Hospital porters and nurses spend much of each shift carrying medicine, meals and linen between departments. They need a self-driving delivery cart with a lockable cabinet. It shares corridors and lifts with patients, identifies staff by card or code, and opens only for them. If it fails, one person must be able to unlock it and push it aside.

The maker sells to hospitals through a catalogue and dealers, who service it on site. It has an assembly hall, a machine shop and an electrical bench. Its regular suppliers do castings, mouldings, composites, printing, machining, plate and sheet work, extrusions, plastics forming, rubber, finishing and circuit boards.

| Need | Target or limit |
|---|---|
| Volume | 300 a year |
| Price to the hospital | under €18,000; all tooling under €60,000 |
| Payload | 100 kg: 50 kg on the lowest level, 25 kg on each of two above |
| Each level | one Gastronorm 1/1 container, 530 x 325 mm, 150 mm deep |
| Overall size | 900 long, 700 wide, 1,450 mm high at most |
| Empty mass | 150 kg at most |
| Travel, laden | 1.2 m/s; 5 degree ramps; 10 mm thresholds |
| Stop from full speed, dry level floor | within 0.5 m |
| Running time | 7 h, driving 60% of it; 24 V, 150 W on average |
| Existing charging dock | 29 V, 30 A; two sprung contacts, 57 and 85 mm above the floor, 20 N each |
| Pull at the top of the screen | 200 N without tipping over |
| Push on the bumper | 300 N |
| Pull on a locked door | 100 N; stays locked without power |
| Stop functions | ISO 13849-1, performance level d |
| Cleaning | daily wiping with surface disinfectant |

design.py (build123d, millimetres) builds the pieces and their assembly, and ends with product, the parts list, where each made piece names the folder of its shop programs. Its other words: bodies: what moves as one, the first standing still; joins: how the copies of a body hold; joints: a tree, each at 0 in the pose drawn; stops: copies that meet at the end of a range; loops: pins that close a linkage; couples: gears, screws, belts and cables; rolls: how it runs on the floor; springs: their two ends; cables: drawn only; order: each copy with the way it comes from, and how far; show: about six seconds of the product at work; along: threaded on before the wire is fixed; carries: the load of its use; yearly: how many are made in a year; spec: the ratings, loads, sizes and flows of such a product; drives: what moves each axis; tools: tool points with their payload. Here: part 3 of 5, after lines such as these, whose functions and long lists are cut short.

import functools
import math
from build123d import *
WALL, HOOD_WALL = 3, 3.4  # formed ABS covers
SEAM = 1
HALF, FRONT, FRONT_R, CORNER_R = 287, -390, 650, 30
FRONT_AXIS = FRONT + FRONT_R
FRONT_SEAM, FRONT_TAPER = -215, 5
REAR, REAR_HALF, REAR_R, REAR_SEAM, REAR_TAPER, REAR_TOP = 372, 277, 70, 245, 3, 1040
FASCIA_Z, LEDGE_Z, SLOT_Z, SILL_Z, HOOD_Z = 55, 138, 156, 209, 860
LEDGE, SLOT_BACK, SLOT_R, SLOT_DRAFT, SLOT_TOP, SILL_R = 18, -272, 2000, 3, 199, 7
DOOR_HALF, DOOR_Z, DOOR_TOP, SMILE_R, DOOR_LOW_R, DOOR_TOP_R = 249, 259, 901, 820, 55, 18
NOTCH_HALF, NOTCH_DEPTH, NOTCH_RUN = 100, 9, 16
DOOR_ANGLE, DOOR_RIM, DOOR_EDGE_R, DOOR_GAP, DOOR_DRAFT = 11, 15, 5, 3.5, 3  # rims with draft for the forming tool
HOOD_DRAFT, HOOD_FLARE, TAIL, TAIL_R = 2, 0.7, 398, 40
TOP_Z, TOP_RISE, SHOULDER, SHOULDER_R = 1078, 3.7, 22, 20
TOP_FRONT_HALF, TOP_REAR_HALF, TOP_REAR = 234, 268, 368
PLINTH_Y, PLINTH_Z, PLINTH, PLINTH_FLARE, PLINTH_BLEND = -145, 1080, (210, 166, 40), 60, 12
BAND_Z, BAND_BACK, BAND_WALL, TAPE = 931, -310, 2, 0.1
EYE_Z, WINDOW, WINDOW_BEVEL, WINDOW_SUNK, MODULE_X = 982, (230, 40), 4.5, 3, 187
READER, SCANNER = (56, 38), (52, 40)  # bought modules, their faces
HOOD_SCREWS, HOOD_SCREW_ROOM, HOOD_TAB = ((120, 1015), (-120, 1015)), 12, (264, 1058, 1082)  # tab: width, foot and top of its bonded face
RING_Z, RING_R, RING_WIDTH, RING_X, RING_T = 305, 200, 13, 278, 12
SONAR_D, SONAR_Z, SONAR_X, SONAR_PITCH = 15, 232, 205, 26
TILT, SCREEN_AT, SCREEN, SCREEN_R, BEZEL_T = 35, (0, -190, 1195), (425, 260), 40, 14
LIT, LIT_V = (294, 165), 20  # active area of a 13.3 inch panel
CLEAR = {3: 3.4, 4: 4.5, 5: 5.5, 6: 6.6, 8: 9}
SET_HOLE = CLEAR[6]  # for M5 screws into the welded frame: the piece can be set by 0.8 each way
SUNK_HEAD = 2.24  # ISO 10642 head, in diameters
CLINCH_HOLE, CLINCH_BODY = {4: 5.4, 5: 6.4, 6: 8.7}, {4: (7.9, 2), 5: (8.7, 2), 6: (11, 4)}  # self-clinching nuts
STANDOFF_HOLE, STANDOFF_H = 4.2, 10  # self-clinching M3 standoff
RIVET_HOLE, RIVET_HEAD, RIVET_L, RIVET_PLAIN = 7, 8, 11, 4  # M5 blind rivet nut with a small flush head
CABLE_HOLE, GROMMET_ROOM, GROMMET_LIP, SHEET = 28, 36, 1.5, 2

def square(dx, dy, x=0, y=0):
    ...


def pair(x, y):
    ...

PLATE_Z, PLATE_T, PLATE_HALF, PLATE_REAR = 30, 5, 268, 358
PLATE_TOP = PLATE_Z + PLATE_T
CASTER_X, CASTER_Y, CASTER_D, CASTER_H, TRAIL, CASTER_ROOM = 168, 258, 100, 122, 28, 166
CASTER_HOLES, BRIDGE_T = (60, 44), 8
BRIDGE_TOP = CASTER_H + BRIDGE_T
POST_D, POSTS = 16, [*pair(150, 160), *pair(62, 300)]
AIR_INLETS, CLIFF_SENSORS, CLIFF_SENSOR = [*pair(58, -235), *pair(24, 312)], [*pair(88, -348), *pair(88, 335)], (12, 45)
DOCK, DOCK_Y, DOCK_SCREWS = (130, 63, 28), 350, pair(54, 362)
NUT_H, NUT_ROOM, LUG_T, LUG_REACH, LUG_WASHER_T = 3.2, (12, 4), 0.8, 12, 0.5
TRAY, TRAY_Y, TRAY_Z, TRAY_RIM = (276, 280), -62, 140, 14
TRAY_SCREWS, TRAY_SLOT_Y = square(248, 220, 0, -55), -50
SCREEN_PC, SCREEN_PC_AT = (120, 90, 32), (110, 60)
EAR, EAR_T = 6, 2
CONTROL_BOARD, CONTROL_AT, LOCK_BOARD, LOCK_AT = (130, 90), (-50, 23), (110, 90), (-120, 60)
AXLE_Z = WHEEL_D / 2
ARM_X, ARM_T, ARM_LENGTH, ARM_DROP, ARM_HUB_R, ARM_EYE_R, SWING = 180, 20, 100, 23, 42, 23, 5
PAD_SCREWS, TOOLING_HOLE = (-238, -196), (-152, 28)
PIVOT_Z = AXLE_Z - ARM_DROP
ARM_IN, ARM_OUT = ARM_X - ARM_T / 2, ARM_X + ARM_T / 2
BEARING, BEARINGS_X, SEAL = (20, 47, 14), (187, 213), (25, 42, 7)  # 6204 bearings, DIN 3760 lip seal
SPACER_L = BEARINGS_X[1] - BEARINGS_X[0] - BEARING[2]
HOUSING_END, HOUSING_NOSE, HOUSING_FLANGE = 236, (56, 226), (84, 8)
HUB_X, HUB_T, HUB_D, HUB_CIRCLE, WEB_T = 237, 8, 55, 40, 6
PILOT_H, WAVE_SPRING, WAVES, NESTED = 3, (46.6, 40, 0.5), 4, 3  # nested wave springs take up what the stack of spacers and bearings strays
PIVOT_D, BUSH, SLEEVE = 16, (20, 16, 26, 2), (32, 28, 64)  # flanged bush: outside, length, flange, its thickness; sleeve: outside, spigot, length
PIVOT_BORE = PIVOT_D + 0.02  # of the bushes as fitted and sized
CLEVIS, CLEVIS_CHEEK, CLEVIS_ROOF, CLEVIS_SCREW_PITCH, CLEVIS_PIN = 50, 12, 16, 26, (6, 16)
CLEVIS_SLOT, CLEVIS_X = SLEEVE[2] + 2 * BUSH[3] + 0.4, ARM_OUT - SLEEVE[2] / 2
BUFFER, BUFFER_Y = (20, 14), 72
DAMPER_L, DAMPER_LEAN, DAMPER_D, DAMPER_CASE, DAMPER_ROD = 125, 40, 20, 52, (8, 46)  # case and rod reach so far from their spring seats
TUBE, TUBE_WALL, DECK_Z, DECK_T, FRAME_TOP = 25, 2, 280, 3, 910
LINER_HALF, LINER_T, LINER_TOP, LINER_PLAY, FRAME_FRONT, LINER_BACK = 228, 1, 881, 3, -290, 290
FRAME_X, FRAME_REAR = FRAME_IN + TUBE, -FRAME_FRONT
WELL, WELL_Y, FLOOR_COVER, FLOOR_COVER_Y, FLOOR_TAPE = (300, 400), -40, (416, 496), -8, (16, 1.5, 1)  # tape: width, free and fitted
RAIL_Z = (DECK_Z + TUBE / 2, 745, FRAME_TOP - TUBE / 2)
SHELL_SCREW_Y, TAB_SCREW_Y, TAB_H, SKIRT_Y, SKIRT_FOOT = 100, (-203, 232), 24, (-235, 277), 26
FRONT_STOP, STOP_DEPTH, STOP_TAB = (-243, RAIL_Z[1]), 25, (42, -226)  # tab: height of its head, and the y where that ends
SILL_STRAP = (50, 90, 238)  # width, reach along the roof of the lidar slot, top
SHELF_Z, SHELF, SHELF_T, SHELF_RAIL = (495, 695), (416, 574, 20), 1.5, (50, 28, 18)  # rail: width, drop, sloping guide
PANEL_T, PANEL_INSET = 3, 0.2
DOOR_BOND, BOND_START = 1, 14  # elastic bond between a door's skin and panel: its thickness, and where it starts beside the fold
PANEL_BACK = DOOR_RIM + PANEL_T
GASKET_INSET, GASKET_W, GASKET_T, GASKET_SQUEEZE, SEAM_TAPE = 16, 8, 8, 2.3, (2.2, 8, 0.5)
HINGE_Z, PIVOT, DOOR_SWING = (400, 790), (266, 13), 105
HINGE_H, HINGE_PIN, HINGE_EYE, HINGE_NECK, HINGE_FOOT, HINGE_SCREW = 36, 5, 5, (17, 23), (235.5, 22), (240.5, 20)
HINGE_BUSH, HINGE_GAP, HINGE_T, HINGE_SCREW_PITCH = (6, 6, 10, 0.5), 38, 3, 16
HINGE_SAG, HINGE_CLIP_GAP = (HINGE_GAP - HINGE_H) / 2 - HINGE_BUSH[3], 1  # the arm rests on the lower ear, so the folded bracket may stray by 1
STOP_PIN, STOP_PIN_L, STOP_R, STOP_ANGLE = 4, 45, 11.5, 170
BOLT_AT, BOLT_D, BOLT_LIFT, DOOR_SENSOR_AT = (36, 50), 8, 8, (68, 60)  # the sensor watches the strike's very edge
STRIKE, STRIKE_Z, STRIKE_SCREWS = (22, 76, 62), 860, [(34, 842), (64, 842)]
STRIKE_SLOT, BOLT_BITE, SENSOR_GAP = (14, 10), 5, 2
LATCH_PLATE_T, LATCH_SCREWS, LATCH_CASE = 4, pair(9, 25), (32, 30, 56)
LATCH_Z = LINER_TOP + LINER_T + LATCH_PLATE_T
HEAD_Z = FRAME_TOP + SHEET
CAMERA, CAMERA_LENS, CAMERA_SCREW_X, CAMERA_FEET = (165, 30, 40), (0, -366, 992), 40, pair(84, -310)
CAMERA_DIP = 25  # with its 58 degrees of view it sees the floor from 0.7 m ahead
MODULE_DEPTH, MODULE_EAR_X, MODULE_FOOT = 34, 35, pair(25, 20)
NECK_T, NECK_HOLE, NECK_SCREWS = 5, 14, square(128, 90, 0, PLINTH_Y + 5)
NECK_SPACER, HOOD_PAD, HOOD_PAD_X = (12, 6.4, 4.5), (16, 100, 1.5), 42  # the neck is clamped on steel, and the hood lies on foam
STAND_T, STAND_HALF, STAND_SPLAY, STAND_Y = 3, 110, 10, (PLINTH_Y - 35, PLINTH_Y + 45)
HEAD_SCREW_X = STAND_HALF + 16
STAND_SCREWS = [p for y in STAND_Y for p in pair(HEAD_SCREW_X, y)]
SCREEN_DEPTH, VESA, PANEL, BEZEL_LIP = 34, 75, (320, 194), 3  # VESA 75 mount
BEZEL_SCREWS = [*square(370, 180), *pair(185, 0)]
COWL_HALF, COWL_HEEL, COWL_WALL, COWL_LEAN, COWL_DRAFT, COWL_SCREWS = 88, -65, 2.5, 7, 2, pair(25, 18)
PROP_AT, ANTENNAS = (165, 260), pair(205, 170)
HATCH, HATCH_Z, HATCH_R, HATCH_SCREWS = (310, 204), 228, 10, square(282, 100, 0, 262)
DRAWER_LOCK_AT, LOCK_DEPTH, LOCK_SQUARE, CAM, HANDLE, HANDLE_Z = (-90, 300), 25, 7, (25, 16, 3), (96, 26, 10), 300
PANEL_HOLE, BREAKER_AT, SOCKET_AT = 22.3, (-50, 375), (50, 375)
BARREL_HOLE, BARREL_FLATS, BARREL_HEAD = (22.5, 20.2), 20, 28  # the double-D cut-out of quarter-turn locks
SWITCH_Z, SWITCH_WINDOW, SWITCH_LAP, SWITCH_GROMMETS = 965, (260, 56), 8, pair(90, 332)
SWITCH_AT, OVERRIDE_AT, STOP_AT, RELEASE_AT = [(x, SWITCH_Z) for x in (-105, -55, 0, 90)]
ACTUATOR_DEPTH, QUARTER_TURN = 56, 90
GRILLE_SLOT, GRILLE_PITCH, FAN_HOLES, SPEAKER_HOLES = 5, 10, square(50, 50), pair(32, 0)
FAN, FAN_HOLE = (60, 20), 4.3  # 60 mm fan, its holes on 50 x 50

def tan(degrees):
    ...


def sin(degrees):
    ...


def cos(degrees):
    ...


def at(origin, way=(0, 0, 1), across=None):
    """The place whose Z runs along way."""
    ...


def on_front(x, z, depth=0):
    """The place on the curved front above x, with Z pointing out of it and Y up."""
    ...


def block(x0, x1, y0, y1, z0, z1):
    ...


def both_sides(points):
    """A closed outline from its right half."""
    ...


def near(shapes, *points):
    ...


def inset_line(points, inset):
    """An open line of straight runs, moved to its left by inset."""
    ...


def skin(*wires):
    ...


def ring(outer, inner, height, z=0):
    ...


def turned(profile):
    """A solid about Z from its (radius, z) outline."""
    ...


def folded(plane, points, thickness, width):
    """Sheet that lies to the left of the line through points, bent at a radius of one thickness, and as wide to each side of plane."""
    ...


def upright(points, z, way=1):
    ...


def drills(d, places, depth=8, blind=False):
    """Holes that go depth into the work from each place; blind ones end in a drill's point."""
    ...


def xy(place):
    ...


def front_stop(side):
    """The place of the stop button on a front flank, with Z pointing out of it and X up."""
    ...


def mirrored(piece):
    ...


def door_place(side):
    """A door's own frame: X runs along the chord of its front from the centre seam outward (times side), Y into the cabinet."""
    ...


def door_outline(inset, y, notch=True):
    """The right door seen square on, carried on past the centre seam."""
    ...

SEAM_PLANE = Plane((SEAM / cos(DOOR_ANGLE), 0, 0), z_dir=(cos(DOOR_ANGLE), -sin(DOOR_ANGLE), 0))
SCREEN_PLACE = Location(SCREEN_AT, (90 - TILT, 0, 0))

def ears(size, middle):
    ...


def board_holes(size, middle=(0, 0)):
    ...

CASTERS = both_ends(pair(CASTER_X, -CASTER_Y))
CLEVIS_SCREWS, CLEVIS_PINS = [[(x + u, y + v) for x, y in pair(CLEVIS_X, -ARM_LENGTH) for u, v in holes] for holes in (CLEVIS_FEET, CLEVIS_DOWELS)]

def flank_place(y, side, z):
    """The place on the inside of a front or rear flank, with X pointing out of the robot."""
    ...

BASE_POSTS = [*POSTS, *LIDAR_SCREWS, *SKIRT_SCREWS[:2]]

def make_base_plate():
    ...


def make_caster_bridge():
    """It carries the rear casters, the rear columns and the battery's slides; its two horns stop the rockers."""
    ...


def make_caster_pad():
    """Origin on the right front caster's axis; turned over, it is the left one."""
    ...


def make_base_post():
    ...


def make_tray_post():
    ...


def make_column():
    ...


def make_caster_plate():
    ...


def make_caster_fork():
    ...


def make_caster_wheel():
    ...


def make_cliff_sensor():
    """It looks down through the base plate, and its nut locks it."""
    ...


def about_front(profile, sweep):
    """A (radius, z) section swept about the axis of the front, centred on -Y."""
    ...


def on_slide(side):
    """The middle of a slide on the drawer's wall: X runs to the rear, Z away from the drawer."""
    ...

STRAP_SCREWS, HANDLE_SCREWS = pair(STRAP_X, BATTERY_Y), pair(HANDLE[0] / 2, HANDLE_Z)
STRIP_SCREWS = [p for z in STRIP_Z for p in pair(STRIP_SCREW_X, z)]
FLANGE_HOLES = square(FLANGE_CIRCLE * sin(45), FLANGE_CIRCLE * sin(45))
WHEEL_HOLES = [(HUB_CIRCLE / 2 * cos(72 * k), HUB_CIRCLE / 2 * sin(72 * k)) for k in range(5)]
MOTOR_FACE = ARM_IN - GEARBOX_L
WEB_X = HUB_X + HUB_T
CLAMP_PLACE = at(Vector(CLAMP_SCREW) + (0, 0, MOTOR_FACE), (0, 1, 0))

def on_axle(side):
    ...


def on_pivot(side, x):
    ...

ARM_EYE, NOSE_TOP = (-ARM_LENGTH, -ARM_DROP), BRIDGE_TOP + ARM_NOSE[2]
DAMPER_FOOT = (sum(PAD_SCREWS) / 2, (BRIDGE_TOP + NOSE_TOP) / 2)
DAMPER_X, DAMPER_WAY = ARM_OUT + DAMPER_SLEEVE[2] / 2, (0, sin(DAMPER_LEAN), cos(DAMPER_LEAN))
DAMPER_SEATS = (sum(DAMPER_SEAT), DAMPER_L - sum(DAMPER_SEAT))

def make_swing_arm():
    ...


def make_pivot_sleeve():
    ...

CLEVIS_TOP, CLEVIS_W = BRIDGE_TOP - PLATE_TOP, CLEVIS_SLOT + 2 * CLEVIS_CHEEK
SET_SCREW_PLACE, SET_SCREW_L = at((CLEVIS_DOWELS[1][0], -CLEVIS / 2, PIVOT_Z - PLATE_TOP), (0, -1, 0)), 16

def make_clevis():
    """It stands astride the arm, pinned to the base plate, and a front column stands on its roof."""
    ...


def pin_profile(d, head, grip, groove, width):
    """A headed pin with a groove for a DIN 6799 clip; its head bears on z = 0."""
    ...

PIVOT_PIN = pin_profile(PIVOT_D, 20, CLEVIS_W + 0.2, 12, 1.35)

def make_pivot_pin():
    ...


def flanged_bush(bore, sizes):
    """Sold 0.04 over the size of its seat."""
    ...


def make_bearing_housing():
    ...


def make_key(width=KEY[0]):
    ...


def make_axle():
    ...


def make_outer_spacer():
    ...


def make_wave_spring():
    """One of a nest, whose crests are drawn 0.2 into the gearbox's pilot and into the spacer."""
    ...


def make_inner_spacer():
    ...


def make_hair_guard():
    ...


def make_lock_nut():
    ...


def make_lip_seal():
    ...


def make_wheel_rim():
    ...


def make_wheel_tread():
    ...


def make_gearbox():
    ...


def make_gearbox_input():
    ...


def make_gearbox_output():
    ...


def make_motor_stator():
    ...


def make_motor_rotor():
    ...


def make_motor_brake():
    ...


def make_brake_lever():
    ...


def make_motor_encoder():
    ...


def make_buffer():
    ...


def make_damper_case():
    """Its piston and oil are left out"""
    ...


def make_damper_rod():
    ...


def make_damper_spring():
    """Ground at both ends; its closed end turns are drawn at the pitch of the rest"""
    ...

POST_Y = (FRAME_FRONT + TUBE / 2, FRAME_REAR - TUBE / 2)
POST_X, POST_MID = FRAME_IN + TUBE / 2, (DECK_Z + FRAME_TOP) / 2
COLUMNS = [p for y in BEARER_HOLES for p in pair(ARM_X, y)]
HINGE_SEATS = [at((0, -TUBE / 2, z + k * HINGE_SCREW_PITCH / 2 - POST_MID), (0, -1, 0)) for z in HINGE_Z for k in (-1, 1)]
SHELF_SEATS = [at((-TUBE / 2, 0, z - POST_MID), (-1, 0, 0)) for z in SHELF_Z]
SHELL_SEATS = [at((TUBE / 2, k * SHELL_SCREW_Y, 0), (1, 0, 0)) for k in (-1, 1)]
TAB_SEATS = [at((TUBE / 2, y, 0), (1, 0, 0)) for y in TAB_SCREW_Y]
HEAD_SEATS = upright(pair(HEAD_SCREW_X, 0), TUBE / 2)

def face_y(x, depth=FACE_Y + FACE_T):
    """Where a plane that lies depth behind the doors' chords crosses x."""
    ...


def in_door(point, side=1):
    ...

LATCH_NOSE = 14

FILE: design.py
def cover_tab(y, screw, web, height=TAB_H):
    """Bonded inside a flank at y; it steps in at web and lies on a side rail under screw."""
    flank = flank_place(y, 1, 0)
    x = lambda v: flank.position.X - (v - y) * tan(flank.orientation.Z)
    way = math.copysign(1, y)
    line = [(x(web + 38 * way), web + 38 * way), (x(web), web), (FRAME_X + SHEET, web), (FRAME_X + SHEET, screw - 10 * way)]
    with BuildPart() as tab:
        add(folded(Plane.XY, line if y < 0 else line[::-1], SHEET, height))
        add(drills(SET_HOLE, [at((FRAME_X + SHEET, screw, 0), (1, 0, 0))], 4), mode=Mode.SUBTRACT)
    return tab.part


def make_front_tab():
    return cover_tab(FRONT_SEAM, TAB_SCREW_Y[0], FRONT_SEAM - 6)


def make_stop_tab():
    """A front tab with a taller head, through which a stop button is clamped; its foot stays low to pass under the hinge."""
    (height, end), half = STOP_TAB, TAB_H / 2
    with BuildPart() as tab:
        add(cover_tab(FRONT_SEAM, TAB_SCREW_Y[0], FRONT_SEAM - 6, height))
        add([block(FRAME_X - 5, HALF + 5, end, 0, low, high) for low, high in ((half, height), (-height, -half))], mode=Mode.SUBTRACT)
        add(drills(PANEL_HOLE, [Pos(0, 0, -FRONT_STOP[1]) * front_stop(1)]), mode=Mode.SUBTRACT)
    return tab.part


def make_rear_tab():
    return cover_tab(REAR_SEAM, TAB_SCREW_Y[1], REAR_SEAM + 5)


def make_sill_strap():
    """Bonded behind the seam under the doors; it joins the two surrounds into one arch."""
    width, reach, top = SILL_STRAP
    front = FRONT_AXIS - math.sqrt((FRONT_R - WALL - TAPE) ** 2 - (width / 2) ** 2)
    on_sill = lambda y: (y, SILL_Z + WALL + TAPE - (y - FRONT) * tan(SLOT_DRAFT))
    return folded(Plane.YZ, [(front, top), on_sill(front), on_sill(front + reach)], SHEET, width)

# ================================================================ doors


def about_pivot(radius, angle):
    return PIVOT[0] + radius * cos(angle), PIVOT[1] + radius * sin(angle)


STOP_AT_HINGE = about_pivot(STOP_R, STOP_ANGLE)
HINGE_SCREWS = [(HINGE_SCREW[0], z - HINGE_SAG + k * HINGE_SCREW[1] / 2) for z in HINGE_Z for k in (-1, 1)]


def hinge_section():
    """A gooseneck that swings the door clear of its pillar; its spoke meets the stop pin when the door is open."""
    inner, outer = HINGE_NECK
    spoke = (outer - inner) / 2
    start = STOP_ANGLE - DOOR_SWING - math.degrees(math.asin((spoke + STOP_PIN / 2) / STOP_R))
    with BuildSketch() as section:
        with Locations(PIVOT):
            Circle(outer)
            Circle(inner, mode=Mode.SUBTRACT)
        Polygon(
            about_pivot(0, 0), about_pivot(60, start), about_pivot(60, 110),
            (PIVOT[0] - 60, PANEL_BACK), (PIVOT[0] - 10, PANEL_BACK), align=None, mode=Mode.INTERSECT,
        )
        with Locations(Location((*PIVOT, 0), (0, 0, start))):
            with Locations((outer / 2 - spoke / 2, 0)):
                SlotCenterToCenter(outer - spoke, 2 * spoke - 0.02)
        with Locations(PIVOT):
            Circle(HINGE_EYE)
        Polygon((HINGE_FOOT[0], PANEL_BACK), (PIVOT[0] - inner - 2, PANEL_BACK), (PIVOT[0] - inner + 1, HINGE_FOOT[1]), HINGE_FOOT, align=None)
        fillet(near(section.vertices(), about_pivot(inner, start + 10)), 1.5)
    return section.face()


def make_hinge_arm():
    with BuildPart() as arm:
        extrude(Pos(0, 0, -HINGE_H / 2) * hinge_section(), HINGE_H, dir=(0, 0, 1))
        add(drills(HINGE_BUSH[0], upright([PIVOT], HINGE_H / 2), HINGE_H), mode=Mode.SUBTRACT)
        add(drills(CLEAR[4], [at((HINGE_SCREW[0], PANEL_BACK, k * HINGE_SCREW[1] / 2), (0, -1, 0)) for k in (-1, 1)], 9), mode=Mode.SUBTRACT)
    return arm.part


def make_hinge_bracket():
    half, (px, py), (sx, sy) = HINGE_GAP / 2 + HINGE_T, in_door(PIVOT), in_door(STOP_AT_HINGE)
    left, right, root = POST_X - 8, px + HINGE_EYE, FRAME_FRONT - 3 * HINGE_T
    with BuildPart() as bracket:
        add(folded(
            Plane.YZ.offset((left + right) / 2),
            [(py - 10, -half), (FRAME_FRONT, -half), (FRAME_FRONT, half), (py - 10, half)],
            HINGE_T, right - left,
        ))
        with BuildSketch() as ear:
            Polygon((left, FRAME_FRONT), (left, root), (sx - 3.5, sy - 4.3), (right, py - 5), (right, FRAME_FRONT), align=None)
            fillet(ear.vertices().sort_by(Axis.Y)[:2], 4.9)
        extrude(amount=half, both=True, mode=Mode.INTERSECT)
        add([*drills(HINGE_PIN, upright([(px, py)], half), 2 * half), *drills(STOP_PIN, upright([(sx, sy)], half), 2 * half)], mode=Mode.SUBTRACT)
        add(drills(SET_HOLE, [at((POST_X, FRAME_FRONT, k * HINGE_SCREW_PITCH / 2), (0, 1, 0)) for k in (-1, 1)], 4), mode=Mode.SUBTRACT)
    return bracket.part


HINGE_PIN_PROFILE = pin_profile(HINGE_PIN, 8, HINGE_GAP + 2 * HINGE_T + HINGE_CLIP_GAP, 4, 0.75)


def make_hinge_pin():
    return turned(HINGE_PIN_PROFILE)


EDGE_Z = (DOOR_Z + WALL + 2, DOOR_TOP - NOTCH_DEPTH - WALL - 2)


@functools.cache
def make_right_door_panel():
    seam = lambda y: SEAM_PLANE.origin.X + y * tan(DOOR_ANGLE)
    (low, high), root = EDGE_Z, seam(PANEL_BACK) + 3 * PANEL_T
    with BuildPart() as panel:
        extrude(Face(door_outline(PANEL_INSET, DOOR_RIM)), PANEL_T, dir=(0, 1, 0))
        split(bisect_by=Plane.YZ.offset(root))
        add(folded(
            Plane.XY.offset((low + high) / 2),
            [(root + 5, PANEL_BACK), (seam(PANEL_BACK), PANEL_BACK), (seam(WALL + DOOR_BOND), WALL + DOOR_BOND)],
            PANEL_T, high - low,
        ))
        add(drills(CLINCH_HOLE[4], [at((x, PANEL_BACK, z), (0, 1, 0)) for x, z in (*HINGE_SCREWS, *STRIKE_SCREWS)], 4), mode=Mode.SUBTRACT)
    return panel.part


def make_left_door_panel():
    return mirrored(make_right_door_panel())


def make_rim_bond():
    """Elastic adhesive under the skin's rim; it lets the ABS grow on the aluminium."""
    with BuildPart() as bond:
        extrude(Face(door_outline(PANEL_INSET, 0)), DOOR_BOND, dir=(0, 1, 0))
        extrude(Face(door_outline(WALL, 0)), DOOR_BOND, dir=(0, 1, 0), mode=Mode.SUBTRACT)
        split(bisect_by=Plane.YZ.offset(BOND_START))
    return bond.part


def make_edge_bond():
    """Elastic adhesive on the panel's folded edge; it closes skin and panel into a box."""
    with BuildPart() as bond:
        with BuildSketch():
            with Locations((SEAM, face_y(SEAM, WALL + DOOR_BOND))):
                Rectangle(PANEL_T, WALL, align=(Align.MIN, Align.MAX))
            with Locations((0, FRONT_AXIS)):
                Circle(FRONT_R - WALL, mode=Mode.INTERSECT)
        extrude(amount=(EDGE_Z[1] - EDGE_Z[0]) / 2, both=True)
    return bond.part


def make_door_gasket():
    with BuildPart() as gasket:
        extrude(Face(door_outline(GASKET_INSET, 0, False)), GASKET_T, dir=(0, 1, 0))
        extrude(Face(door_outline(GASKET_INSET + GASKET_W, 0, False)), GASKET_T, dir=(0, 1, 0), mode=Mode.SUBTRACT)
        split(bisect_by=Plane.YZ.offset(11))
    return gasket.part


def make_seam_tape():
    """On the right door's folded edge; its thin lip only wipes the left door's edge, and puts no load on the bolts."""
    reach, width, web = SEAM_TAPE
    with BuildPart() as tape:
        with BuildSketch(Plane.XY.offset(EDGE_Z[0])):
            with Locations((SEAM, FRONT + WALL + 2)):
                Polygon((0, 0), (0, width), (-web, width), (-web, 2), (web - reach, 5), (-reach, 4.6), (-web, 0), align=None)
        extrude(amount=EDGE_Z[1] - EDGE_Z[0])
    return tape.part


def make_right_strike():
    left, right, reach = STRIKE
    with BuildPart() as strike:
        add(folded(
            Plane.YZ.offset((left + right) / 2),
            [(reach, STRIKE_Z), (PANEL_BACK, STRIKE_Z), (PANEL_BACK, STRIKE_SCREWS[0][1] - 9)],
            SHEET, right - left,
        ))
        with BuildSketch(Plane.XY.offset(STRIKE_Z)):
            with Locations((BOLT_AT[0], BOLT_AT[1] + BOLT_D / 2 + 0.2)):
                RectangleRounded(*STRIKE_SLOT, BOLT_D / 2, align=(Align.CENTER, Align.MAX))
        extrude(amount=-SHEET, mode=Mode.SUBTRACT)
        add(drills(CLEAR[5], [at((x, PANEL_BACK, z), (0, -1, 0)) for x, z in STRIKE_SCREWS], 4), mode=Mode.SUBTRACT)  # oversize, to set it
    return strike.part


def make_left_strike():
    return mirrored(make_right_strike())


def make_latch():
    width, depth, height = LATCH_CASE
    with BuildPart() as latch:
        with BuildSketch():
            with Locations((0, 8)):
                RectangleRounded(width, depth + 16, 2)
            with Locations(*LATCH_SCREWS):
                Circle(CLEAR[4] / 2, mode=Mode.SUBTRACT)
        extrude(amount=2)
        Box(width, depth, height, align=(Align.CENTER, Align.CENTER, Align.MIN))
        add(ring(LATCH_NOSE, 0, LATCH_Z - STRIKE_Z - 4, STRIKE_Z + 4 - LATCH_Z))
        add([ring(BOLT_D + 0.1, 0, 60, -40), ring(12.2, 0, 20 + BOLT_LIFT, 6)], mode=Mode.SUBTRACT)
    return latch.part


def make_latch_bolt():
    """Its nose is bevelled toward the front, so that the closing door lifts it."""
    tip = STRIKE_Z - BOLT_BITE - LATCH_Z
    with BuildPart() as bolt:
        add([ring(BOLT_D, 0, 6 - tip, tip), ring(12, 0, 20, 6)])
        split(bisect_by=Plane((0, BOLT_D / 2 - 1, tip), z_dir=(0, 1, 1)))
    return bolt.part


SENSOR_TIP = STRIKE_Z + SENSOR_GAP - LATCH_Z


def make_door_sensor():
    """Its thread sets the gap to the strike, and its nut locks it."""
    return turned([(0, SENSOR_TIP), (4, SENSOR_TIP), (4, 0), (6.5, 0), (6.5, 4), (4, 4), (4, 14), (0, 14)])


# ================================================================ head

MODULE_PLACES = [on_front(x, EYE_Z, (EYE_Z - HOOD_Z) * tan(HOOD_DRAFT) - BAND_WALL + MODULE_DEPTH) for x in (MODULE_X, -MODULE_X)]
MODULE_FEET = [xy(place * Pos(u, 0, -v)) for place in MODULE_PLACES for u, v in MODULE_FOOT]
HEAD_SCREWS = [p for y in POST_Y for p in pair(HEAD_SCREW_X, y)]
PROP_SCREWS = [(s * PROP_AT[0] + k * 15, PROP_AT[1] - 22) for s in (1, -1) for k in (-1, 1)]
HEAD_UNIT_SCREWS = [*CAMERA_FEET, *MODULE_FEET, *PROP_SCREWS, *ears(SCREEN_PC, SCREEN_PC_AT)]
VESA_HOLES = square(VESA, VESA)


def make_head_plate():
    with BuildPart() as plate:
        with BuildSketch() as outline:
            Polygon(*both_sides([(110, -362), (235, -322), (FRAME_X, FRAME_FRONT - 6), (FRAME_X, FRAME_REAR)]), align=None)
            fillet(outline.vertices(), 5)
            with Locations((0, FRAME_FRONT - 33)):
                RectangleRounded(132, 62, 4, mode=Mode.SUBTRACT)
            for d, points in (
                (SET_HOLE, [*HEAD_SCREWS, *STAND_SCREWS]), (CLINCH_HOLE[4], HEAD_UNIT_SCREWS),
                (STANDOFF_HOLE, board_holes(LOCK_BOARD, LOCK_AT)),
            ):
                with Locations(*points):
                    Circle(d / 2, mode=Mode.SUBTRACT)
        extrude(amount=SHEET)
    return plate.part


def make_camera():
    length, depth, height = CAMERA
    with BuildPart() as camera:
        with BuildSketch():
            RectangleRounded(length, height, 14)
        extrude(amount=depth)
        add(drills(14, upright([(-55, 0), (-12, 0), (20, 0), (58, 0)], depth), 2), mode=Mode.SUBTRACT)
        add(drills(4, upright(pair(CAMERA_SCREW_X, 0), 0, -1)), mode=Mode.SUBTRACT)
    return camera.part


CAMERA_PLACE = at(CAMERA_LENS, (0, -cos(CAMERA_DIP), -sin(CAMERA_DIP)), (1, 0, 0)) * Pos(0, 0, -CAMERA[1])


def make_camera_bracket():
    x, y = CAMERA_FEET[0]
    top, knee = [(CAMERA_PLACE * Pos(0, v, 0)).position for v in (14, -26)]
    with BuildPart() as bracket:
        add(folded(Plane.YZ, [(top.Y, top.Z), (knee.Y, knee.Z), (knee.Y, HEAD_Z), (y + 10, HEAD_Z)], SHEET, 2 * x + 28))
        add(block(14 - x, x - 14, FRONT, 0, 0, HEAD_Z + 42), mode=Mode.SUBTRACT)
        add(drills(CLEAR[4], [*upright(CAMERA_FEET, HEAD_Z + SHEET), *[CAMERA_PLACE * p for p in upright(pair(CAMERA_SCREW_X, 0), 0)]], 4), mode=Mode.SUBTRACT)
        add(drills(16, [CAMERA_PLACE], 4), mode=Mode.SUBTRACT)
    return bracket.part


def make_module_bracket():
    """Drawn as its module is: Y up, Z out through the band."""
    low = HEAD_Z - EYE_Z
    with BuildPart() as bracket:
        add(folded(Plane.YZ, [(low, -MODULE_FOOT[0][1] - 9), (low, 0), (16, 0)][::-1], SHEET, 2 * MODULE_EAR_X + 16))
        add(drills(CLINCH_HOLE[4], upright(pair(MODULE_EAR_X, 0), 0), 4), mode=Mode.SUBTRACT)
        add(drills(16, upright([(0, 0)], 0), 4), mode=Mode.SUBTRACT)
        add(drills(CLEAR[4], [at((u, low, -v), (0, -1, 0)) for u, v in MODULE_FOOT], 4), mode=Mode.SUBTRACT)
    return bracket.part


def module(size):
    with BuildPart() as case:
        with BuildSketch():
            RectangleRounded(2 * MODULE_EAR_X + 12, 20, 4)
            with Locations(*pair(MODULE_EAR_X, 0)):
                Circle(CLEAR[4] / 2, mode=Mode.SUBTRACT)
        extrude(amount=EAR_T)
        with BuildSketch():
            RectangleRounded(*size, 3)
        extrude(amount=MODULE_DEPTH + 1)
        chamfer(case.edges().group_by(Axis.Z)[-1], 1)
    return case.part


def make_card_reader():
    with BuildPart() as reader:
        add(module(READER))
        with BuildSketch(Plane.XY.offset(MODULE_DEPTH + 1)):
            with Locations(*pair(12, 7)):
                RectangleRounded(22, 14, 3)
            with Locations((0, -9)):
                SlotOverall(46, 5)
        extrude(amount=-2, mode=Mode.SUBTRACT)
    return reader.part


def make_code_scanner():
    with BuildPart() as scanner:
        add(module(SCANNER))
        add(turned([
            (0, MODULE_DEPTH - 3), (8, MODULE_DEPTH - 3), (8, MODULE_DEPTH - 1),
            (12, MODULE_DEPTH + 1), (0, MODULE_DEPTH + 1),
        ]), mode=Mode.SUBTRACT)
    return scanner.part


WINDOW_SWEEP, WINDOW_H, PANE_R = 11.5, 52, FRONT_R - WINDOW_SUNK


def make_camera_window():
    with BuildSketch() as section:
        with Locations((PANE_R - BAND_WALL / 2, 0)):
            Rectangle(BAND_WALL, WINDOW_H)
    return about_front(section.face(), WINDOW_SWEEP)


def make_sonar():
    """Its rubber sleeve is 0.2 over the hole, and a bead springs out behind the cover."""
    r, bead = SONAR_D / 2 + 0.1, -WALL - 1
    return turned([
        (0, -18), (r - 1.5, -18), (r, -16), (r, bead - 2), (r + 0.4, bead), (r, bead), (r, 0),
        (r + 2, 0), (r + 1.5, 1.2), (r - 1, 1.2), (r - 1.5, 0.2), (0, 0.2),
    ])


STAND_TOP = PLINTH_Z - NECK_SPACER[2]


def make_head_stand():
    top, toe, y = STAND_TOP - STAND_T, STAND_SCREWS[0][0] + 9, PLINTH_Y + 5
    foot, half = STAND_HALF - STAND_T, STAND_HALF - STAND_T - STAND_SPLAY
    with BuildPart() as stand:
        add(folded(Plane.XZ.offset(-y), [(-toe, HEAD_Z), (-foot, HEAD_Z), (-half, top), (half, top), (foot, HEAD_Z), (toe, HEAD_Z)], STAND_T, 112))
        add([*drills(CLINCH_HOLE[6], upright(NECK_SCREWS, STAND_TOP)), *drills(CABLE_HOLE, upright([(0, PLINTH_Y)], STAND_TOP))], mode=Mode.SUBTRACT)
        add(drills(SET_HOLE, upright(STAND_SCREWS, HEAD_Z + STAND_T)), mode=Mode.SUBTRACT)
        for s in (1, -1):
            with BuildSketch(Plane((s * (foot + half) / 2, y, (HEAD_Z + top) / 2), x_dir=(0, 1, 0), z_dir=(s * (top - HEAD_Z), 0, STAND_SPLAY))):
                RectangleRounded(64, 104, 12)
            extrude(amount=2 * STAND_T, both=True, mode=Mode.SUBTRACT)
    return stand.part


def hood_under(y):
    return TOP_Z + y * tan(TOP_RISE) - HOOD_WALL / cos(TOP_RISE)


def make_hood_prop():
    y = PROP_AT[1]
    top = lambda v: hood_under(v) - (SHEET + TAPE) / cos(TOP_RISE)
    with BuildPart() as prop:
        add(folded(Plane.YZ, [(y - 32, HEAD_Z), (y, HEAD_Z), (y, top(y)), (y + 30, top(y + 30))], SHEET, 50))
        add(drills(CLEAR[4], upright([(x - PROP_AT[0], v) for x, v in PROP_SCREWS[:2]], HEAD_Z + SHEET), 4), mode=Mode.SUBTRACT)
    return prop.part


def make_hood_pad():
    with BuildPart() as pad:
        Box(*HOOD_PAD, align=(Align.CENTER, Align.CENTER, Align.MIN))
    return pad.part


def hood_tail(z):
    """The (y, z) of a point just inside the hood's sloping tail."""
    lean = SHOULDER + TOP_RISE
    y0, z0 = TOP_REAR * cos(TOP_RISE), TOP_Z + TOP_REAR * sin(TOP_RISE)
    return y0 + (z0 - z) * tan(lean) - (HOOD_WALL + TAPE) / cos(lean), z


def make_hood_tab():
    """Bonded inside the hood's tail; it reaches in over the rear cover and is screwed to the switch panel."""
    (width, foot, top), y, z = HOOD_TAB, REAR - WALL - STAND_T, HOOD_SCREWS[0][1]
    with BuildPart() as tab:
        add(folded(Plane.YZ, [(y, z - 12), (y, REAR_TOP + 2), hood_tail(foot), hood_tail(top)], SHEET, width))
        add(drills(CLINCH_HOLE[5], [on_rear(x, z, WALL + STAND_T) for x, z in HOOD_SCREWS], 3), mode=Mode.SUBTRACT)
    return tab.part


def on_screen(u, v, depth):
    return SCREEN_PLACE * Pos(u, v, -depth)


def behind_screen(v, depth=SCREEN_DEPTH):
    """The (y, z) of a point on the screen's centre line."""
    p = on_screen(0, v, depth).position
    return p.Y, p.Z


NECK_TOE = behind_screen(0)[0] - (behind_screen(0)[1] - PLINTH_Z) * tan(TILT)
COWL_FOOT = PLINTH_Z + TAPE


def cowl_back(height, inset=0):
    """The (y, z) of the cowl's leaning back."""
    return COWL_HEEL - height * tan(COWL_LEAN) - inset / cos(COWL_LEAN), PLINTH_Z + height


def on_cowl(inset=0):
    way = Vector(0, cos(COWL_LEAN), sin(COWL_LEAN))
    return [at(Vector(x, *cowl_back(height)) - way * inset, way) for x, height in COWL_SCREWS]


def make_screen_neck():
    line = [behind_screen(VESA / 2 + 11), (NECK_TOE, PLINTH_Z), cowl_back(0, COWL_WALL + TAPE), cowl_back(28, COWL_WALL + TAPE)]
    with BuildPart() as neck:
        add(folded(Plane.YZ, line, NECK_T, VESA + 22))
        with BuildSketch(Plane.XY.offset(PLINTH_Z)):
            with Locations((0, PLINTH_Y + 5)):
                RectangleRounded(2 * NECK_SCREWS[0][0] + 22, 112, 8)
        extrude(amount=NECK_T)
        top = PLINTH_Z + NECK_T
        add([
            *drills(CLEAR[6], upright(NECK_SCREWS, top)),
            *drills(4, on_cowl(COWL_WALL + TAPE), NECK_T + 1),
            *drills(CABLE_HOLE, upright([(0, PLINTH_Y)], top)),
        ], mode=Mode.SUBTRACT)
        add([
            *drills(CLEAR[4], [on_screen(u, v, SCREEN_DEPTH) for u, v in VESA_HOLES]),
            *drills(CABLE_HOLE, [on_screen(0, 0, SCREEN_DEPTH)]),
        ], mode=Mode.SUBTRACT)
    return neck.part


def cowl_body(inset):
    top = behind_screen(VESA / 2 + 24)
    half = lambda z: COWL_HALF - inset - (z - PLINTH_Z) * tan(COWL_DRAFT)
    with BuildPart() as body:
        with BuildSketch(Plane.YZ) as side:
            back = inset_line([cowl_back(-20), cowl_back(112), (top[0] - 25, top[1] + 16)], inset)
            Polygon(*back, (NECK_TOE - 40, PLINTH_Z - 20), align=None)
            fillet(near(side.vertices(), back[1]), 45 - inset)
        extrude(amount=2 * COWL_HALF, both=True)
        with BuildSketch(Plane.XZ):
            Polygon(*both_sides([(half(z), z) for z in (PLINTH_Z - 30, top[1] + 30)]), align=None)
        extrude(amount=-FRONT, mode=Mode.INTERSECT)
        fillet([e for e in body.edges() if abs(e.center().X) > 50 and e.center().Y > top[0] - 30 and e.center().Z > PLINTH_Z], 14 - inset)
        split(bisect_by=Plane.XY.offset(COWL_FOOT))
        split(bisect_by=Plane(on_screen(0, 0, SCREEN_DEPTH + 0.3)), keep=Keep.BOTTOM)
    return body.part


def make_neck_cowl():
    with BuildPart() as cowl:
        add(cowl_body(0))
        add(cowl_body(COWL_WALL), mode=Mode.SUBTRACT)
        add(drills(CLEAR[4], on_cowl(), 4), mode=Mode.SUBTRACT)
    return cowl.part


BEZEL_EDGE_R, BEZEL_PILOT = 4, 2.3


def make_screen_bezel():
    with BuildPart() as bezel:
        with BuildSketch():
            RectangleRounded(*SCREEN, SCREEN_R)
        extrude(amount=-BEZEL_T)
        fillet(bezel.edges().group_by(Axis.Z)[-1], BEZEL_EDGE_R)
        with BuildSketch():
            with Locations((0, LIT_V)):
                RectangleRounded(LIT[0] + 1, LIT[1] + 1, 3)
        extrude(amount=-BEZEL_T, mode=Mode.SUBTRACT)
        with BuildSketch(Plane.XY.offset(-BEZEL_LIP)):
            with Locations((0, LIT_V - 4)):
                RectangleRounded(PANEL[0] + 2, PANEL[1] + 2, 5)
        extrude(amount=-BEZEL_T, mode=Mode.SUBTRACT)
        add(drills(BEZEL_PILOT, upright(BEZEL_SCREWS, -BEZEL_T, -1), 9, blind=True), mode=Mode.SUBTRACT)
    return bezel.part


def make_display():
    with BuildPart() as display:
        with BuildSketch(Plane.XY.offset(-0.5)):
            with Locations((0, LIT_V)):
                RectangleRounded(*LIT, 2.5)
        extrude(amount=-BEZEL_LIP)
        with BuildSketch(Plane.XY.offset(-BEZEL_LIP - 0.5)):
            with Locations((0, LIT_V - 4)):
                RectangleRounded(*PANEL, 5)
        extrude(amount=BEZEL_LIP + 1 - BEZEL_T)
        with BuildSketch(Plane.XY.offset(-BEZEL_LIP - 1)):
            RectangleRounded(240, 130, 12)
        extrude(amount=BEZEL_LIP + 1 + WALL - SCREEN_DEPTH)
        add(drills(4, upright(VESA_HOLES, WALL - SCREEN_DEPTH, -1)), mode=Mode.SUBTRACT)
    return display.part


@functools.cache
def screen_back_body(inset):
    """Drawn from behind: Z counts the depth from the screen's face."""
    rims = []
    for z in (BEZEL_T - 1, SCREEN_DEPTH - inset):
        out = (SCREEN_DEPTH - z) * tan(45) - inset / cos(45)
        with BuildSketch() as rim:
            RectangleRounded(290 + 2 * out, 170 + 2 * out, 24 + out)
        rims.append(Pos(0, 0, z) * rim.face().outer_wire())
    with BuildPart() as body:
        add(skin(*rims))
        fillet(body.edges().group_by(Axis.Z)[-1], 12 - inset)
        add(block(-SCREEN[0] / 2 - 10, SCREEN[0] / 2 + 10, -SCREEN[1] / 2 - 10, SCREEN[1] / 2 + 10, BEZEL_T - 8, BEZEL_T + WALL - inset))
    return body.part


def screen_back_outline():
    with BuildSketch() as outline:
        RectangleRounded(SCREEN[0] - 2, SCREEN[1] - 2, SCREEN_R - 1)
    return outline.face()


def make_screen_back():
    with BuildPart() as back:
        add(screen_back_body(0))
        add(screen_back_body(WALL), mode=Mode.SUBTRACT)
        extrude(screen_back_outline(), 2 * SCREEN_DEPTH, mode=Mode.INTERSECT)
        add(drills(CLEAR[3], upright(BEZEL_SCREWS, BEZEL_T + WALL)), mode=Mode.SUBTRACT)
        add([*drills(CLEAR[4], upright(VESA_HOLES, SCREEN_DEPTH)), *drills(GROMMET_ROOM, upright([(0, 0)], SCREEN_DEPTH))], mode=Mode.SUBTRACT)
    return back.part


# ================================================================ rear


def on_rear(x, z, depth=0):
    return at((x, REAR - depth, z), (0, 1, 0), (-1, 0, 0))


def make_hatch():
    """The front of the battery drawer, seen from behind the robot; the lock's head passes through it and seats on the steel."""
    with BuildPart() as hatch:
        with BuildSketch():
            RectangleRounded(HATCH[0] - 2 * SEAM, HATCH[1] - 2 * SEAM, HATCH_R - SEAM)
            for d, points in ((CLEAR[4], [*HATCH_SCREWS, *HANDLE_SCREWS]), (BARREL_HEAD + 1, [DRAWER_LOCK_AT])):
                with Locations(*[(-x, z - HATCH_Z) for x, z in points]):
                    Circle(d / 2, mode=Mode.SUBTRACT)
        extrude(amount=-WALL)
    return hatch.part


def make_drawer_handle():
    pitch, height, bar = HANDLE
    with BuildPart() as handle:
        with BuildSketch(Plane.XZ):
            RectangleRounded(pitch + bar, 2 * height, 12)
            RectangleRounded(pitch - bar, 2 * height - bar, 5, mode=Mode.SUBTRACT)
        extrude(amount=bar / 2, both=True)
        fillet(handle.edges().filter_by(Plane.XZ), 2)
        split(bisect_by=Plane.XY)
        add(drills(4, upright(pair(pitch / 2, 0), 0, -1), 10), mode=Mode.SUBTRACT)
    return handle.part


def make_lock_cam():
    length, width, thickness = CAM
    with BuildPart() as cam:
        with BuildSketch():
            with Locations((0, width / 2)):
                RectangleRounded(width, length + width / 2, 3, align=(Align.CENTER, Align.MAX))
            Rectangle(LOCK_SQUARE + 0.2, LOCK_SQUARE + 0.2, mode=Mode.SUBTRACT)
        extrude(amount=-thickness)
    return cam.part


def make_switch_panel():
    """Screwed to the frame behind a window of the rear cover, it takes the blow on the stop button and holds the hood's tail down."""
    width, top = SWITCH_WINDOW[0] + 2 * SWITCH_LAP, HOOD_SCREWS[0][1] + 12
    with BuildPart() as panel:
        add(folded(Plane.YZ, [(POST_Y[1] - 30, HEAD_Z), (REAR - WALL, HEAD_Z), (REAR - WALL, top)], STAND_T, width))
        add(drills(PANEL_HOLE, on_rears([SWITCH_AT, STOP_AT], WALL), 4), mode=Mode.SUBTRACT)
        add(spread(barrel_hole(), on_rears([OVERRIDE_AT, RELEASE_AT], WALL)), mode=Mode.SUBTRACT)
        add(drills(SET_HOLE, [*upright(HEAD_SCREWS[2:], HEAD_Z + STAND_T), *on_rears(HOOD_SCREWS, WALL)], 4), mode=Mode.SUBTRACT)
        add(drills(CABLE_HOLE, upright(SWITCH_GROMMETS, HEAD_Z + STAND_T), 4), mode=Mode.SUBTRACT)
    return panel.part


STOP_HEAD = [(15, 0), (15, 6), (9, 8), (9, 14), (20, 14), (20, 21), (13, 26), (0, 27)]


def panel_part(head, depth):
    """A bought switch or socket for a 22.3 hole; head is its outline in front of the panel."""
    return turned([(0, -depth), (10, -depth), (10, -16), (11, -16), (11, 0), *head])


def barrel_hole():
    with BuildPart() as cut_out:
        with BuildSketch(Plane.XY.offset(1)):
            Circle(BARREL_HOLE[0] / 2)
            Rectangle(BARREL_HOLE[1], BARREL_HEAD, mode=Mode.INTERSECT)
        extrude(amount=-5)
    return cut_out.part


def barrel(depth):
    """The fixed part of a bought lock or cable actuator; two flats on its thread take the torque."""
    r, flat = BARREL_HEAD / 2, BARREL_FLATS / 2
    with BuildPart() as case:
        add(turned([(6.05, -depth), (flat - 0.2, -depth), (flat - 0.2, -16), (11, -16), (11, 0), (r, 0), (r - 1, 2), (6.05, 2)]))
        add([block(flat, r, -r, r, -depth, 0), block(-r, -flat, -r, r, -depth, 0)], mode=Mode.SUBTRACT)
    return case.part


def spindle(depth, head):
    """What turns in a barrel: a collar at its tail, and a boss that stands head high in front."""
    return turned([(0, -depth - 1), (8, -depth - 1), (8, -depth - 0.05), (6, -depth - 0.05), (6, 2.05), (9, 2.05), (9, head), (0, head)])


def key_plug(depth):
    with BuildPart() as plug:
        add(spindle(depth, 4))
        add(block(-1, 1, -4, 4, -12, 4), mode=Mode.SUBTRACT)
    return plug.part


def make_lock_plug():
    half, end = LOCK_SQUARE / 2, -LOCK_DEPTH - CAM[2]
    with BuildPart() as plug:
        add([key_plug(LOCK_DEPTH - 0.8), block(-half, half, -half, half, end, -LOCK_DEPTH)])
        add(drills(4, upright([(0, 0)], end, -1), 10), mode=Mode.SUBTRACT)
    return plug.part


def make_release_lever():
    """It turns only with the key in its hub, and springs back when it is let go."""
    with BuildPart() as lever:
        add(spindle(ACTUATOR_DEPTH, 12))
        with BuildSketch(Plane.XY.offset(10)):
            SlotOverall(70, 12)
        extrude(amount=14)
        fillet(lever.edges().group_by(Axis.Z)[-1], 3)
        add(ring(18, 0, 15, 10))
        add(block(-1, 1, -4, 4, 6, 25), mode=Mode.SUBTRACT)
    return lever.part


def make_panel_nut():
    return turned([(11, -WALL), (15, -WALL), (15, -WALL - 6), (11, -WALL - 6)])


def make_barrel_nut():
    with BuildPart() as nut:
        with BuildSketch():
            RegularPolygon(13.5, 6, major_radius=False)
            Circle(11, mode=Mode.SUBTRACT)
        extrude(amount=-5)
    return nut.part


def make_fan():
    with BuildPart() as fan:
        with BuildSketch():
            RectangleRounded(FAN[0], FAN[0], 4)
            Circle(28, mode=Mode.SUBTRACT)
            Circle(13)
            with PolarLocations(20, 7):
                Rectangle(19, 5, rotation=25)
            with Locations(*FAN_HOLES):
                Circle(FAN_HOLE / 2, mode=Mode.SUBTRACT)
        extrude(amount=-FAN[1])
    return fan.part


def make_speaker():
    with BuildPart() as speaker:
        with BuildSketch():
            RectangleRounded(76, 46, 6)
        extrude(amount=-24)
        add(turned([(0, 0), (20, 0), (6, -7), (0, -5)]), mode=Mode.SUBTRACT)
        add(drills(2.3, upright(SPEAKER_HOLES, 0), 10), mode=Mode.SUBTRACT)
    return speaker.part


# ================================================================ standard parts


def screw(d, length, head):
    """head is the outline from the shank's top round to the axis; a hexagon socket is sunk in it."""
    with BuildPart() as part:
        add(turned([(0, -length), (d / 2 - 0.4, -length), (d / 2, 0.4 - length), *head]))
        with BuildSketch(Plane.XY.offset(head[-1][1])):
            RegularPolygon(0.33 * d, 6)
        extrude(amount=-0.4 * d, mode=Mode.SUBTRACT)
    return part.part


@functools.cache
def cap_screw(d, length):
    r = {3: 5.5, 4: 7, 5: 8.5, 6: 10, 8: 13}[d] / 2
    return screw(d, length, [(d / 2, 0), (r, 0), (r, 0.9 * d), (0.9 * r, d), (0, d)])


@functools.cache
def button_screw(d, length):
    r, h = {3: 5.7, 4: 7.6, 5: 9.5, 6: 10.5, 8: 14}[d] / 2, 0.55 * d
    return screw(d, length, [(d / 2, 0), (r, 0), (r, 0.15 * h), (0.9 * r, 0.4 * h), (0.42 * r, h), (0, h)])


@functools.cache
def sunk_screw(d, length):
    return screw(d, length, [(d / 2, -0.62 * d), (SUNK_HEAD * d / 2, 0), (0, 0)])


@functools.cache
def tapping_screw(length):
    return turned([(0, -length), (0.3, -length), (1.45, 2.3 - length), (1.45, 0), (2.75, 0), (2.75, 1.4), (1.8, 2.4), (0, 2.4)])


def make_bracket_screw():
    """A spanner reaches its head from the side, with the door hung."""
    with BuildPart() as bolt:
        with BuildSketch():
            RegularPolygon(4, 6, major_radius=False)
        extrude(amount=3.5)
        add(turned([(0, -16), (2.1, -16), (2.5, -15.6), (2.5, 0), (0, 0)]))
    return bolt.part


def make_nut():
    with BuildPart() as nut:
        with BuildSketch():
            RegularPolygon(3.5, 6, major_radius=False)
            Circle(2, mode=Mode.SUBTRACT)
        extrude(amount=NUT_H)
    return nut.part


def make_fan_nut():
    with BuildPart() as nut:
        add(make_nut())
        add(turned([(2, NUT_H), (3.3, NUT_H), (2.8, 5), (2, 5)]))  # the nylon ring
    return nut.part


def e_clip(groove, outside, thickness):
    with BuildPart() as clip:
        with BuildSketch():
            Circle(outside / 2)
            Circle(groove / 2, mode=Mode.SUBTRACT)
            with Locations((outside / 2, 0)):
                Rectangle(outside, 0.85 * groove, mode=Mode.SUBTRACT)
        extrude(amount=thickness)
    return clip.part


def clinch_nut(d):
    shank, (across, height) = CLINCH_HOLE[d] / 2, CLINCH_BODY[d]
    return turned([(d / 2, -0.9), (shank, -0.9), (shank, 0), (across / 2, 0), (across / 2, height), (d / 2, height)])


def spring_pin(d, length):
    """A slotted spring pin as it sits in its holes; free, it is 0.4 more across."""
    with BuildPart() as pin:
        add(ring(d + 0.04, 0.6 * d, length, -length / 2))
        add(block(-0.3, 0.3, -d, 0, -length, length), mode=Mode.SUBTRACT)
    return pin.part


def make_shelf_stud():
    return turned([(0, 0), (2, 0), (2, 5.5), (1.55, 6), (0, 6)])


def make_rivet_nut():
    body, head, plain = RIVET_HOLE / 2, RIVET_HEAD / 2, CLEAR[5] / 2
    return turned([(plain, 0), (head, 0), (body, body - head), (body, -RIVET_L), (2.5, -RIVET_L), (2.5, -RIVET_PLAIN), (plain, -RIVET_PLAIN)])


# ================================================================ assembly

SIDES = (1, -1)
TRAY_TOP = TRAY_Z + SHEET


def spread(piece, places):
    return [place * piece for place in places]


def on_axles(z=0, points=((0, 0),), way=1):
    return [on_axle(s) * place for s in SIDES for place in upright(points, z, way)]


def sided(x, y, z):
    """A place on the right, and the same turned over about Y on the left."""
    return [Location((s * x, y, z), (0, 90 - 90 * s, 0)) for s in SIDES]


def on_hinges(place=Location()):
    return [door_place(s) * Location((0, 0, z - HINGE_SAG), (0, 90 - 90 * s, 0)) * place for s in SIDES for z in HINGE_Z]


def on_pins(point, z, way=1):
    return [p for s in SIDES for height in HINGE_Z for p in upright([in_door(point, s)], height + z, way)]

def on_doors(points, y=DOOR_RIM, way=-1):
    return [door_place(s) * at((s * x, y, z), (0, way, 0)) for s in SIDES for x, z in points]


def on_slides(z=0, points=((0, 0),)):
    return [on_slide(s) * place for s in SIDES for place in upright(points, z)]


def on_terminals(y, points=STRIP_SCREWS):
    """Places on the strips' screws, Z pointing into the robot and X to its middle."""
    return [at((x, y, z), (0, -1, 0), (-x, 0, 0)) for x, z in points]


def on_flanks(x, points=((0, RING_Z),)):
    return [at((s * x, y, z), (s, 0, 0)) for s in SIDES for y, z in points]


def on_rears(points, depth=0):
    return [on_rear(x, z, depth) for x, z in points]


POST_PLACES = [p for y in POST_Y for p in sided(POST_X, y, POST_MID)]
RAIL_PLACES = [p for z in RAIL_Z for p in sided(POST_X, 0, z)]
CROSS_PLACES = upright([(0, y) for y in (*POST_Y, *STAND_Y)], RAIL_Z[-1])
LEDGE_PLACES = [Location((s * (LINER_HALF - LINER_T), 0, z), (0, 0, 90 - 90 * s)) for z in SHELF_Z for s in SIDES]
# The tubes that take rivet nuts: name, places and seats. Only the front posts carry hinges, and the top rails have no tabs.
RIVETED = [
    ("Frame post", POST_PLACES, SHELF_SEATS),
    ("Frame post", POST_PLACES[:2], HINGE_SEATS),
    ("Side rail", RAIL_PLACES, SHELL_SEATS),
    ("Side rail", RAIL_PLACES[:4], TAB_SEATS),
    ("Cross rail", CROSS_PLACES, HEAD_SEATS),
]
RIVET_NUTS = [(f"{name}-{k + 1}", place * seat) for name, places, seats in RIVETED for k, place in enumerate(places) for seat in seats]
NECK_GROMMETS = [*upright([(0, PLINTH_Y)], PLINTH_Z + NECK_T), on_screen(0, 0, SCREEN_DEPTH)]
CLEVIS_PLACES = [Location((s * CLEVIS_X, -ARM_LENGTH, PLATE_TOP), (0, 0, 90 - 90 * s)) for s in SIDES]
LUGS, LUG_Y = [STRIP_SCREWS[2], STRIP_SCREWS[1]], DOCK_Y - NUT_H
COVER_Z = DECK_Z + LINER_T + FLOOR_TAPE[2]
CAM_PLACE = on_rear(*DRAWER_LOCK_AT, WALL + LOCK_DEPTH + 0.2)
DAMPER_PLACES = [at((s * DAMPER_X, *DAMPER_FOOT), DAMPER_WAY, (1, 0, 0)) for s in SIDES]
BRACKET_SEATS = [at((s * POST_X, FRAME_FRONT - HINGE_T, z + k * HINGE_SCREW_PITCH / 2), (0, -1, 0)) for s in SIDES for z in HINGE_Z for k in SIDES]

if __name__ == "__main__":
    inner_ring, outer_ring = ring(28.6, BEARING[0], BEARING[2]), ring(BEARING[1], 29.2, BEARING[2])
    pivot_bush, hinge_bush = flanged_bush(PIVOT_BORE, BUSH), flanged_bush(HINGE_PIN + 0.04, HINGE_BUSH)
    front_stop_nuts = [front_stop(s) * Pos(0, 0, -SHEET - TAPE) for s in SIDES]
    panel_nuts = [*on_rears([STOP_AT, SWITCH_AT], STAND_T), *on_rears([BREAKER_AT, SOCKET_AT]), *front_stop_nuts]
    barrel_nuts = [*on_rears([RELEASE_AT, OVERRIDE_AT], WALL + STAND_T), on_rear(*DRAWER_LOCK_AT, WALL + SHEET)]
    hood_nuts = [p * Rot(180, 0, 0) for p in on_rears(HOOD_SCREWS, WALL + STAND_T + SHEET)]
    hinge_top = HINGE_GAP / 2 + HINGE_T
    hatch_nuts = [p * Rot(180, 0, 0) for p in on_rears(HATCH_SCREWS, WALL + SHEET)]
    door_nuts = on_doors([*HINGE_SCREWS, *STRIKE_SCREWS])
    module_nuts = [p * ear for p in MODULE_PLACES for ear in upright(pair(MODULE_EAR_X, 0), -SHEET, -1)]
    control_holes, lock_holes = board_holes(CONTROL_BOARD, CONTROL_AT), board_holes(LOCK_BOARD, LOCK_AT)
    assembly = Compound(children=[
        Pos(0, 0, PLATE_Z) * make_base_plate(),  # Base plate-1
        *spread(make_base_post(), upright(BASE_POSTS, PLATE_TOP)),  # Base post
        *spread(make_tray_post(), upright(TRAY_SCREWS, PLATE_TOP)),  # Tray post
        *spread(button_screw(6, 16), upright([*BASE_POSTS, *TRAY_SCREWS], PLATE_Z, -1)),  # Post screw
        *spread(make_cliff_sensor(), upright(CLIFF_SENSORS, PLATE_TOP)),  # Cliff sensor
        Pos(0, 0, CASTER_H) * make_caster_bridge(),  # Caster bridge-1
        *spread(sunk_screw(6, 16), upright(POSTS, BRIDGE_TOP)),  # Bridge screw
        *spread(make_caster_pad(), [p * Pos(0, 0, -BRIDGE_T / 2) for p in sided(CASTER_X, -CASTER_Y, CASTER_H + BRIDGE_T / 2)]),  # Caster pad
        *spread(cap_screw(8, 30), upright([(s * ARM_X, y) for s in SIDES for y in PAD_SCREWS], NOSE_TOP)),  # Pad screw
        *spread(make_caster_plate(), upright(CASTERS, CASTER_H)),  # Caster plate
        *spread(make_caster_fork(), upright(CASTERS, CASTER_H)),  # Caster fork
        *spread(make_caster_wheel(), [at((x, y + TRAIL, CASTER_D / 2), (1, 0, 0)) for x, y in CASTERS]),  # Caster wheel
        *spread(button_screw(8, 12), upright([p for c in CASTERS for p in square(*CASTER_HOLES, *c)], CASTER_H - 4, -1)),  # Caster screw
        *spread(make_column(), upright(COLUMNS, BRIDGE_TOP)),  # Column
        *spread(cap_screw(8, 30), upright(COLUMNS[:2], BRIDGE_TOP - CLEVIS_ROOF, -1)),  # Roof screw
        *spread(cap_screw(8, 20), upright(COLUMNS[2:], CASTER_H, -1)),  # Column screw
        *spread(make_clevis(), CLEVIS_PLACES),  # Clevis
        *spread(button_screw(6, 16), upright(CLEVIS_SCREWS, PLATE_Z, -1)),  # Clevis screw
        *spread(spring_pin(*CLEVIS_PIN), upright(CLEVIS_PINS, PLATE_Z + CLEVIS_PIN[1] / 2)),  # Clevis dowel
        *spread(screw(5, SET_SCREW_L, [(2.5, 0), (0, 0)]), [p * SET_SCREW_PLACE * Pos(0, 0, SET_SCREW_L + PIVOT_PIN[2][0] - CLEVIS / 2) for p in CLEVIS_PLACES]),  # Set screw
        *spread(make_pivot_pin(), [on_pivot(s, CLEVIS_X + CLEVIS_W / 2) for s in SIDES]),  # Pivot pin
        *spread(e_clip(12, 23, 1.3), [on_pivot(s, CLEVIS_X - CLEVIS_W / 2 - 1.53) * Rot(0, 0, -90 * s) for s in SIDES]),  # Pivot clip
        *spread(make_swing_arm(), [at((s * ARM_X - ARM_T / 2, 0, AXLE_Z), (1, 0, 0), (0, 1, 0)) for s in SIDES]),  # Swing arm
        *spread(make_pivot_sleeve(), [on_pivot(s, ARM_OUT - SLEEVE[2]) for s in SIDES]),  # Pivot sleeve
        *spread(pivot_bush, [at((s * CLEVIS_X + k * SLEEVE[2] / 2, -ARM_LENGTH, PIVOT_Z), (k, 0, 0)) for s in SIDES for k in SIDES]),  # Pivot bush
        *spread(make_bearing_housing(), on_axles()),  # Bearing housing
        *spread(cap_screw(5, 35), on_axles(ARM_OUT + HOUSING_FLANGE[1], FLANGE_HOLES)),  # Housing screw
        *spread(outer_ring, [p * Pos(0, 0, x) for p in on_axles() for x in BEARINGS_X]),  # Bearing outer ring
        *spread(inner_ring, [p * Pos(0, 0, x) for p in on_axles() for x in BEARINGS_X]),  # Bearing inner ring
        *spread(make_outer_spacer(), [p * Pos(0, 0, x - SPACER_L) for p in on_axles() for x in BEARINGS_X]),  # Outer spacer
        *spread(make_wave_spring(), [p * Pos(0, 0, k * WAVE_SPRING[2]) for p in on_axles(ARM_IN + PILOT_H) for k in range(NESTED)]),  # Wave spring
        *spread(make_inner_spacer(), on_axles(BEARINGS_X[1] - SPACER_L)),  # Inner spacer
        *spread(make_lip_seal(), on_axles()),  # Lip seal
        *spread(make_axle(), on_axles()),  # Axle
        *spread(make_lock_nut(), on_axles()),  # Lock nut
        *spread(make_key(), on_axles()),  # Key
        *spread(make_hair_guard(), on_axles(HOUSING_NOSE[1])),  # Hair guard
        *spread(make_wheel_rim(), on_axles()),  # Wheel rim
        *spread(make_wheel_tread(), on_axles()),  # Wheel tread
        *spread(cap_screw(6, 12), on_axles(WEB_X + WEB_T, WHEEL_HOLES)),  # Wheel screw
        *spread(make_gearbox(), on_axles()),  # Gearbox
        *spread(make_gearbox_input(), on_axles()),  # Gearbox input
        *spread(make_gearbox_output(), on_axles()),  # Gearbox output
        *spread(make_motor_stator(), on_axles()),  # Motor stator
        *spread(make_motor_rotor(), on_axles()),  # Motor rotor
        *spread(make_motor_brake(), on_axles()),  # Motor brake
        *spread(make_brake_lever(), on_axles()),  # Brake lever
        *spread(make_motor_encoder(), on_axles()),  # Motor encoder
        *spread(cap_screw(4, 16), on_axles(MOTOR_FACE - 8, FLANGE_HOLES, -1)),  # Motor screw
        *spread(cap_screw(4, 16), [p * CLAMP_PLACE for p in on_axles()]),  # Clamp screw
        *spread(make_buffer(), [*upright(pair(ARM_X, BUFFER_Y), PLATE_TOP), *upright(pair(ARM_X, BUFFER_Y), CASTER_H, -1)]),  # Buffer
        *spread(make_damper_case(), [p * Location((0, 0, DAMPER_L), (180, 0, 0)) for p in DAMPER_PLACES]),  # Damper case
        *spread(make_damper_rod(), DAMPER_PLACES),  # Damper rod
        *spread(make_damper_spring(), [p * Pos(0, 0, DAMPER_SEATS[0]) for p in DAMPER_PLACES]),  # Damper spring
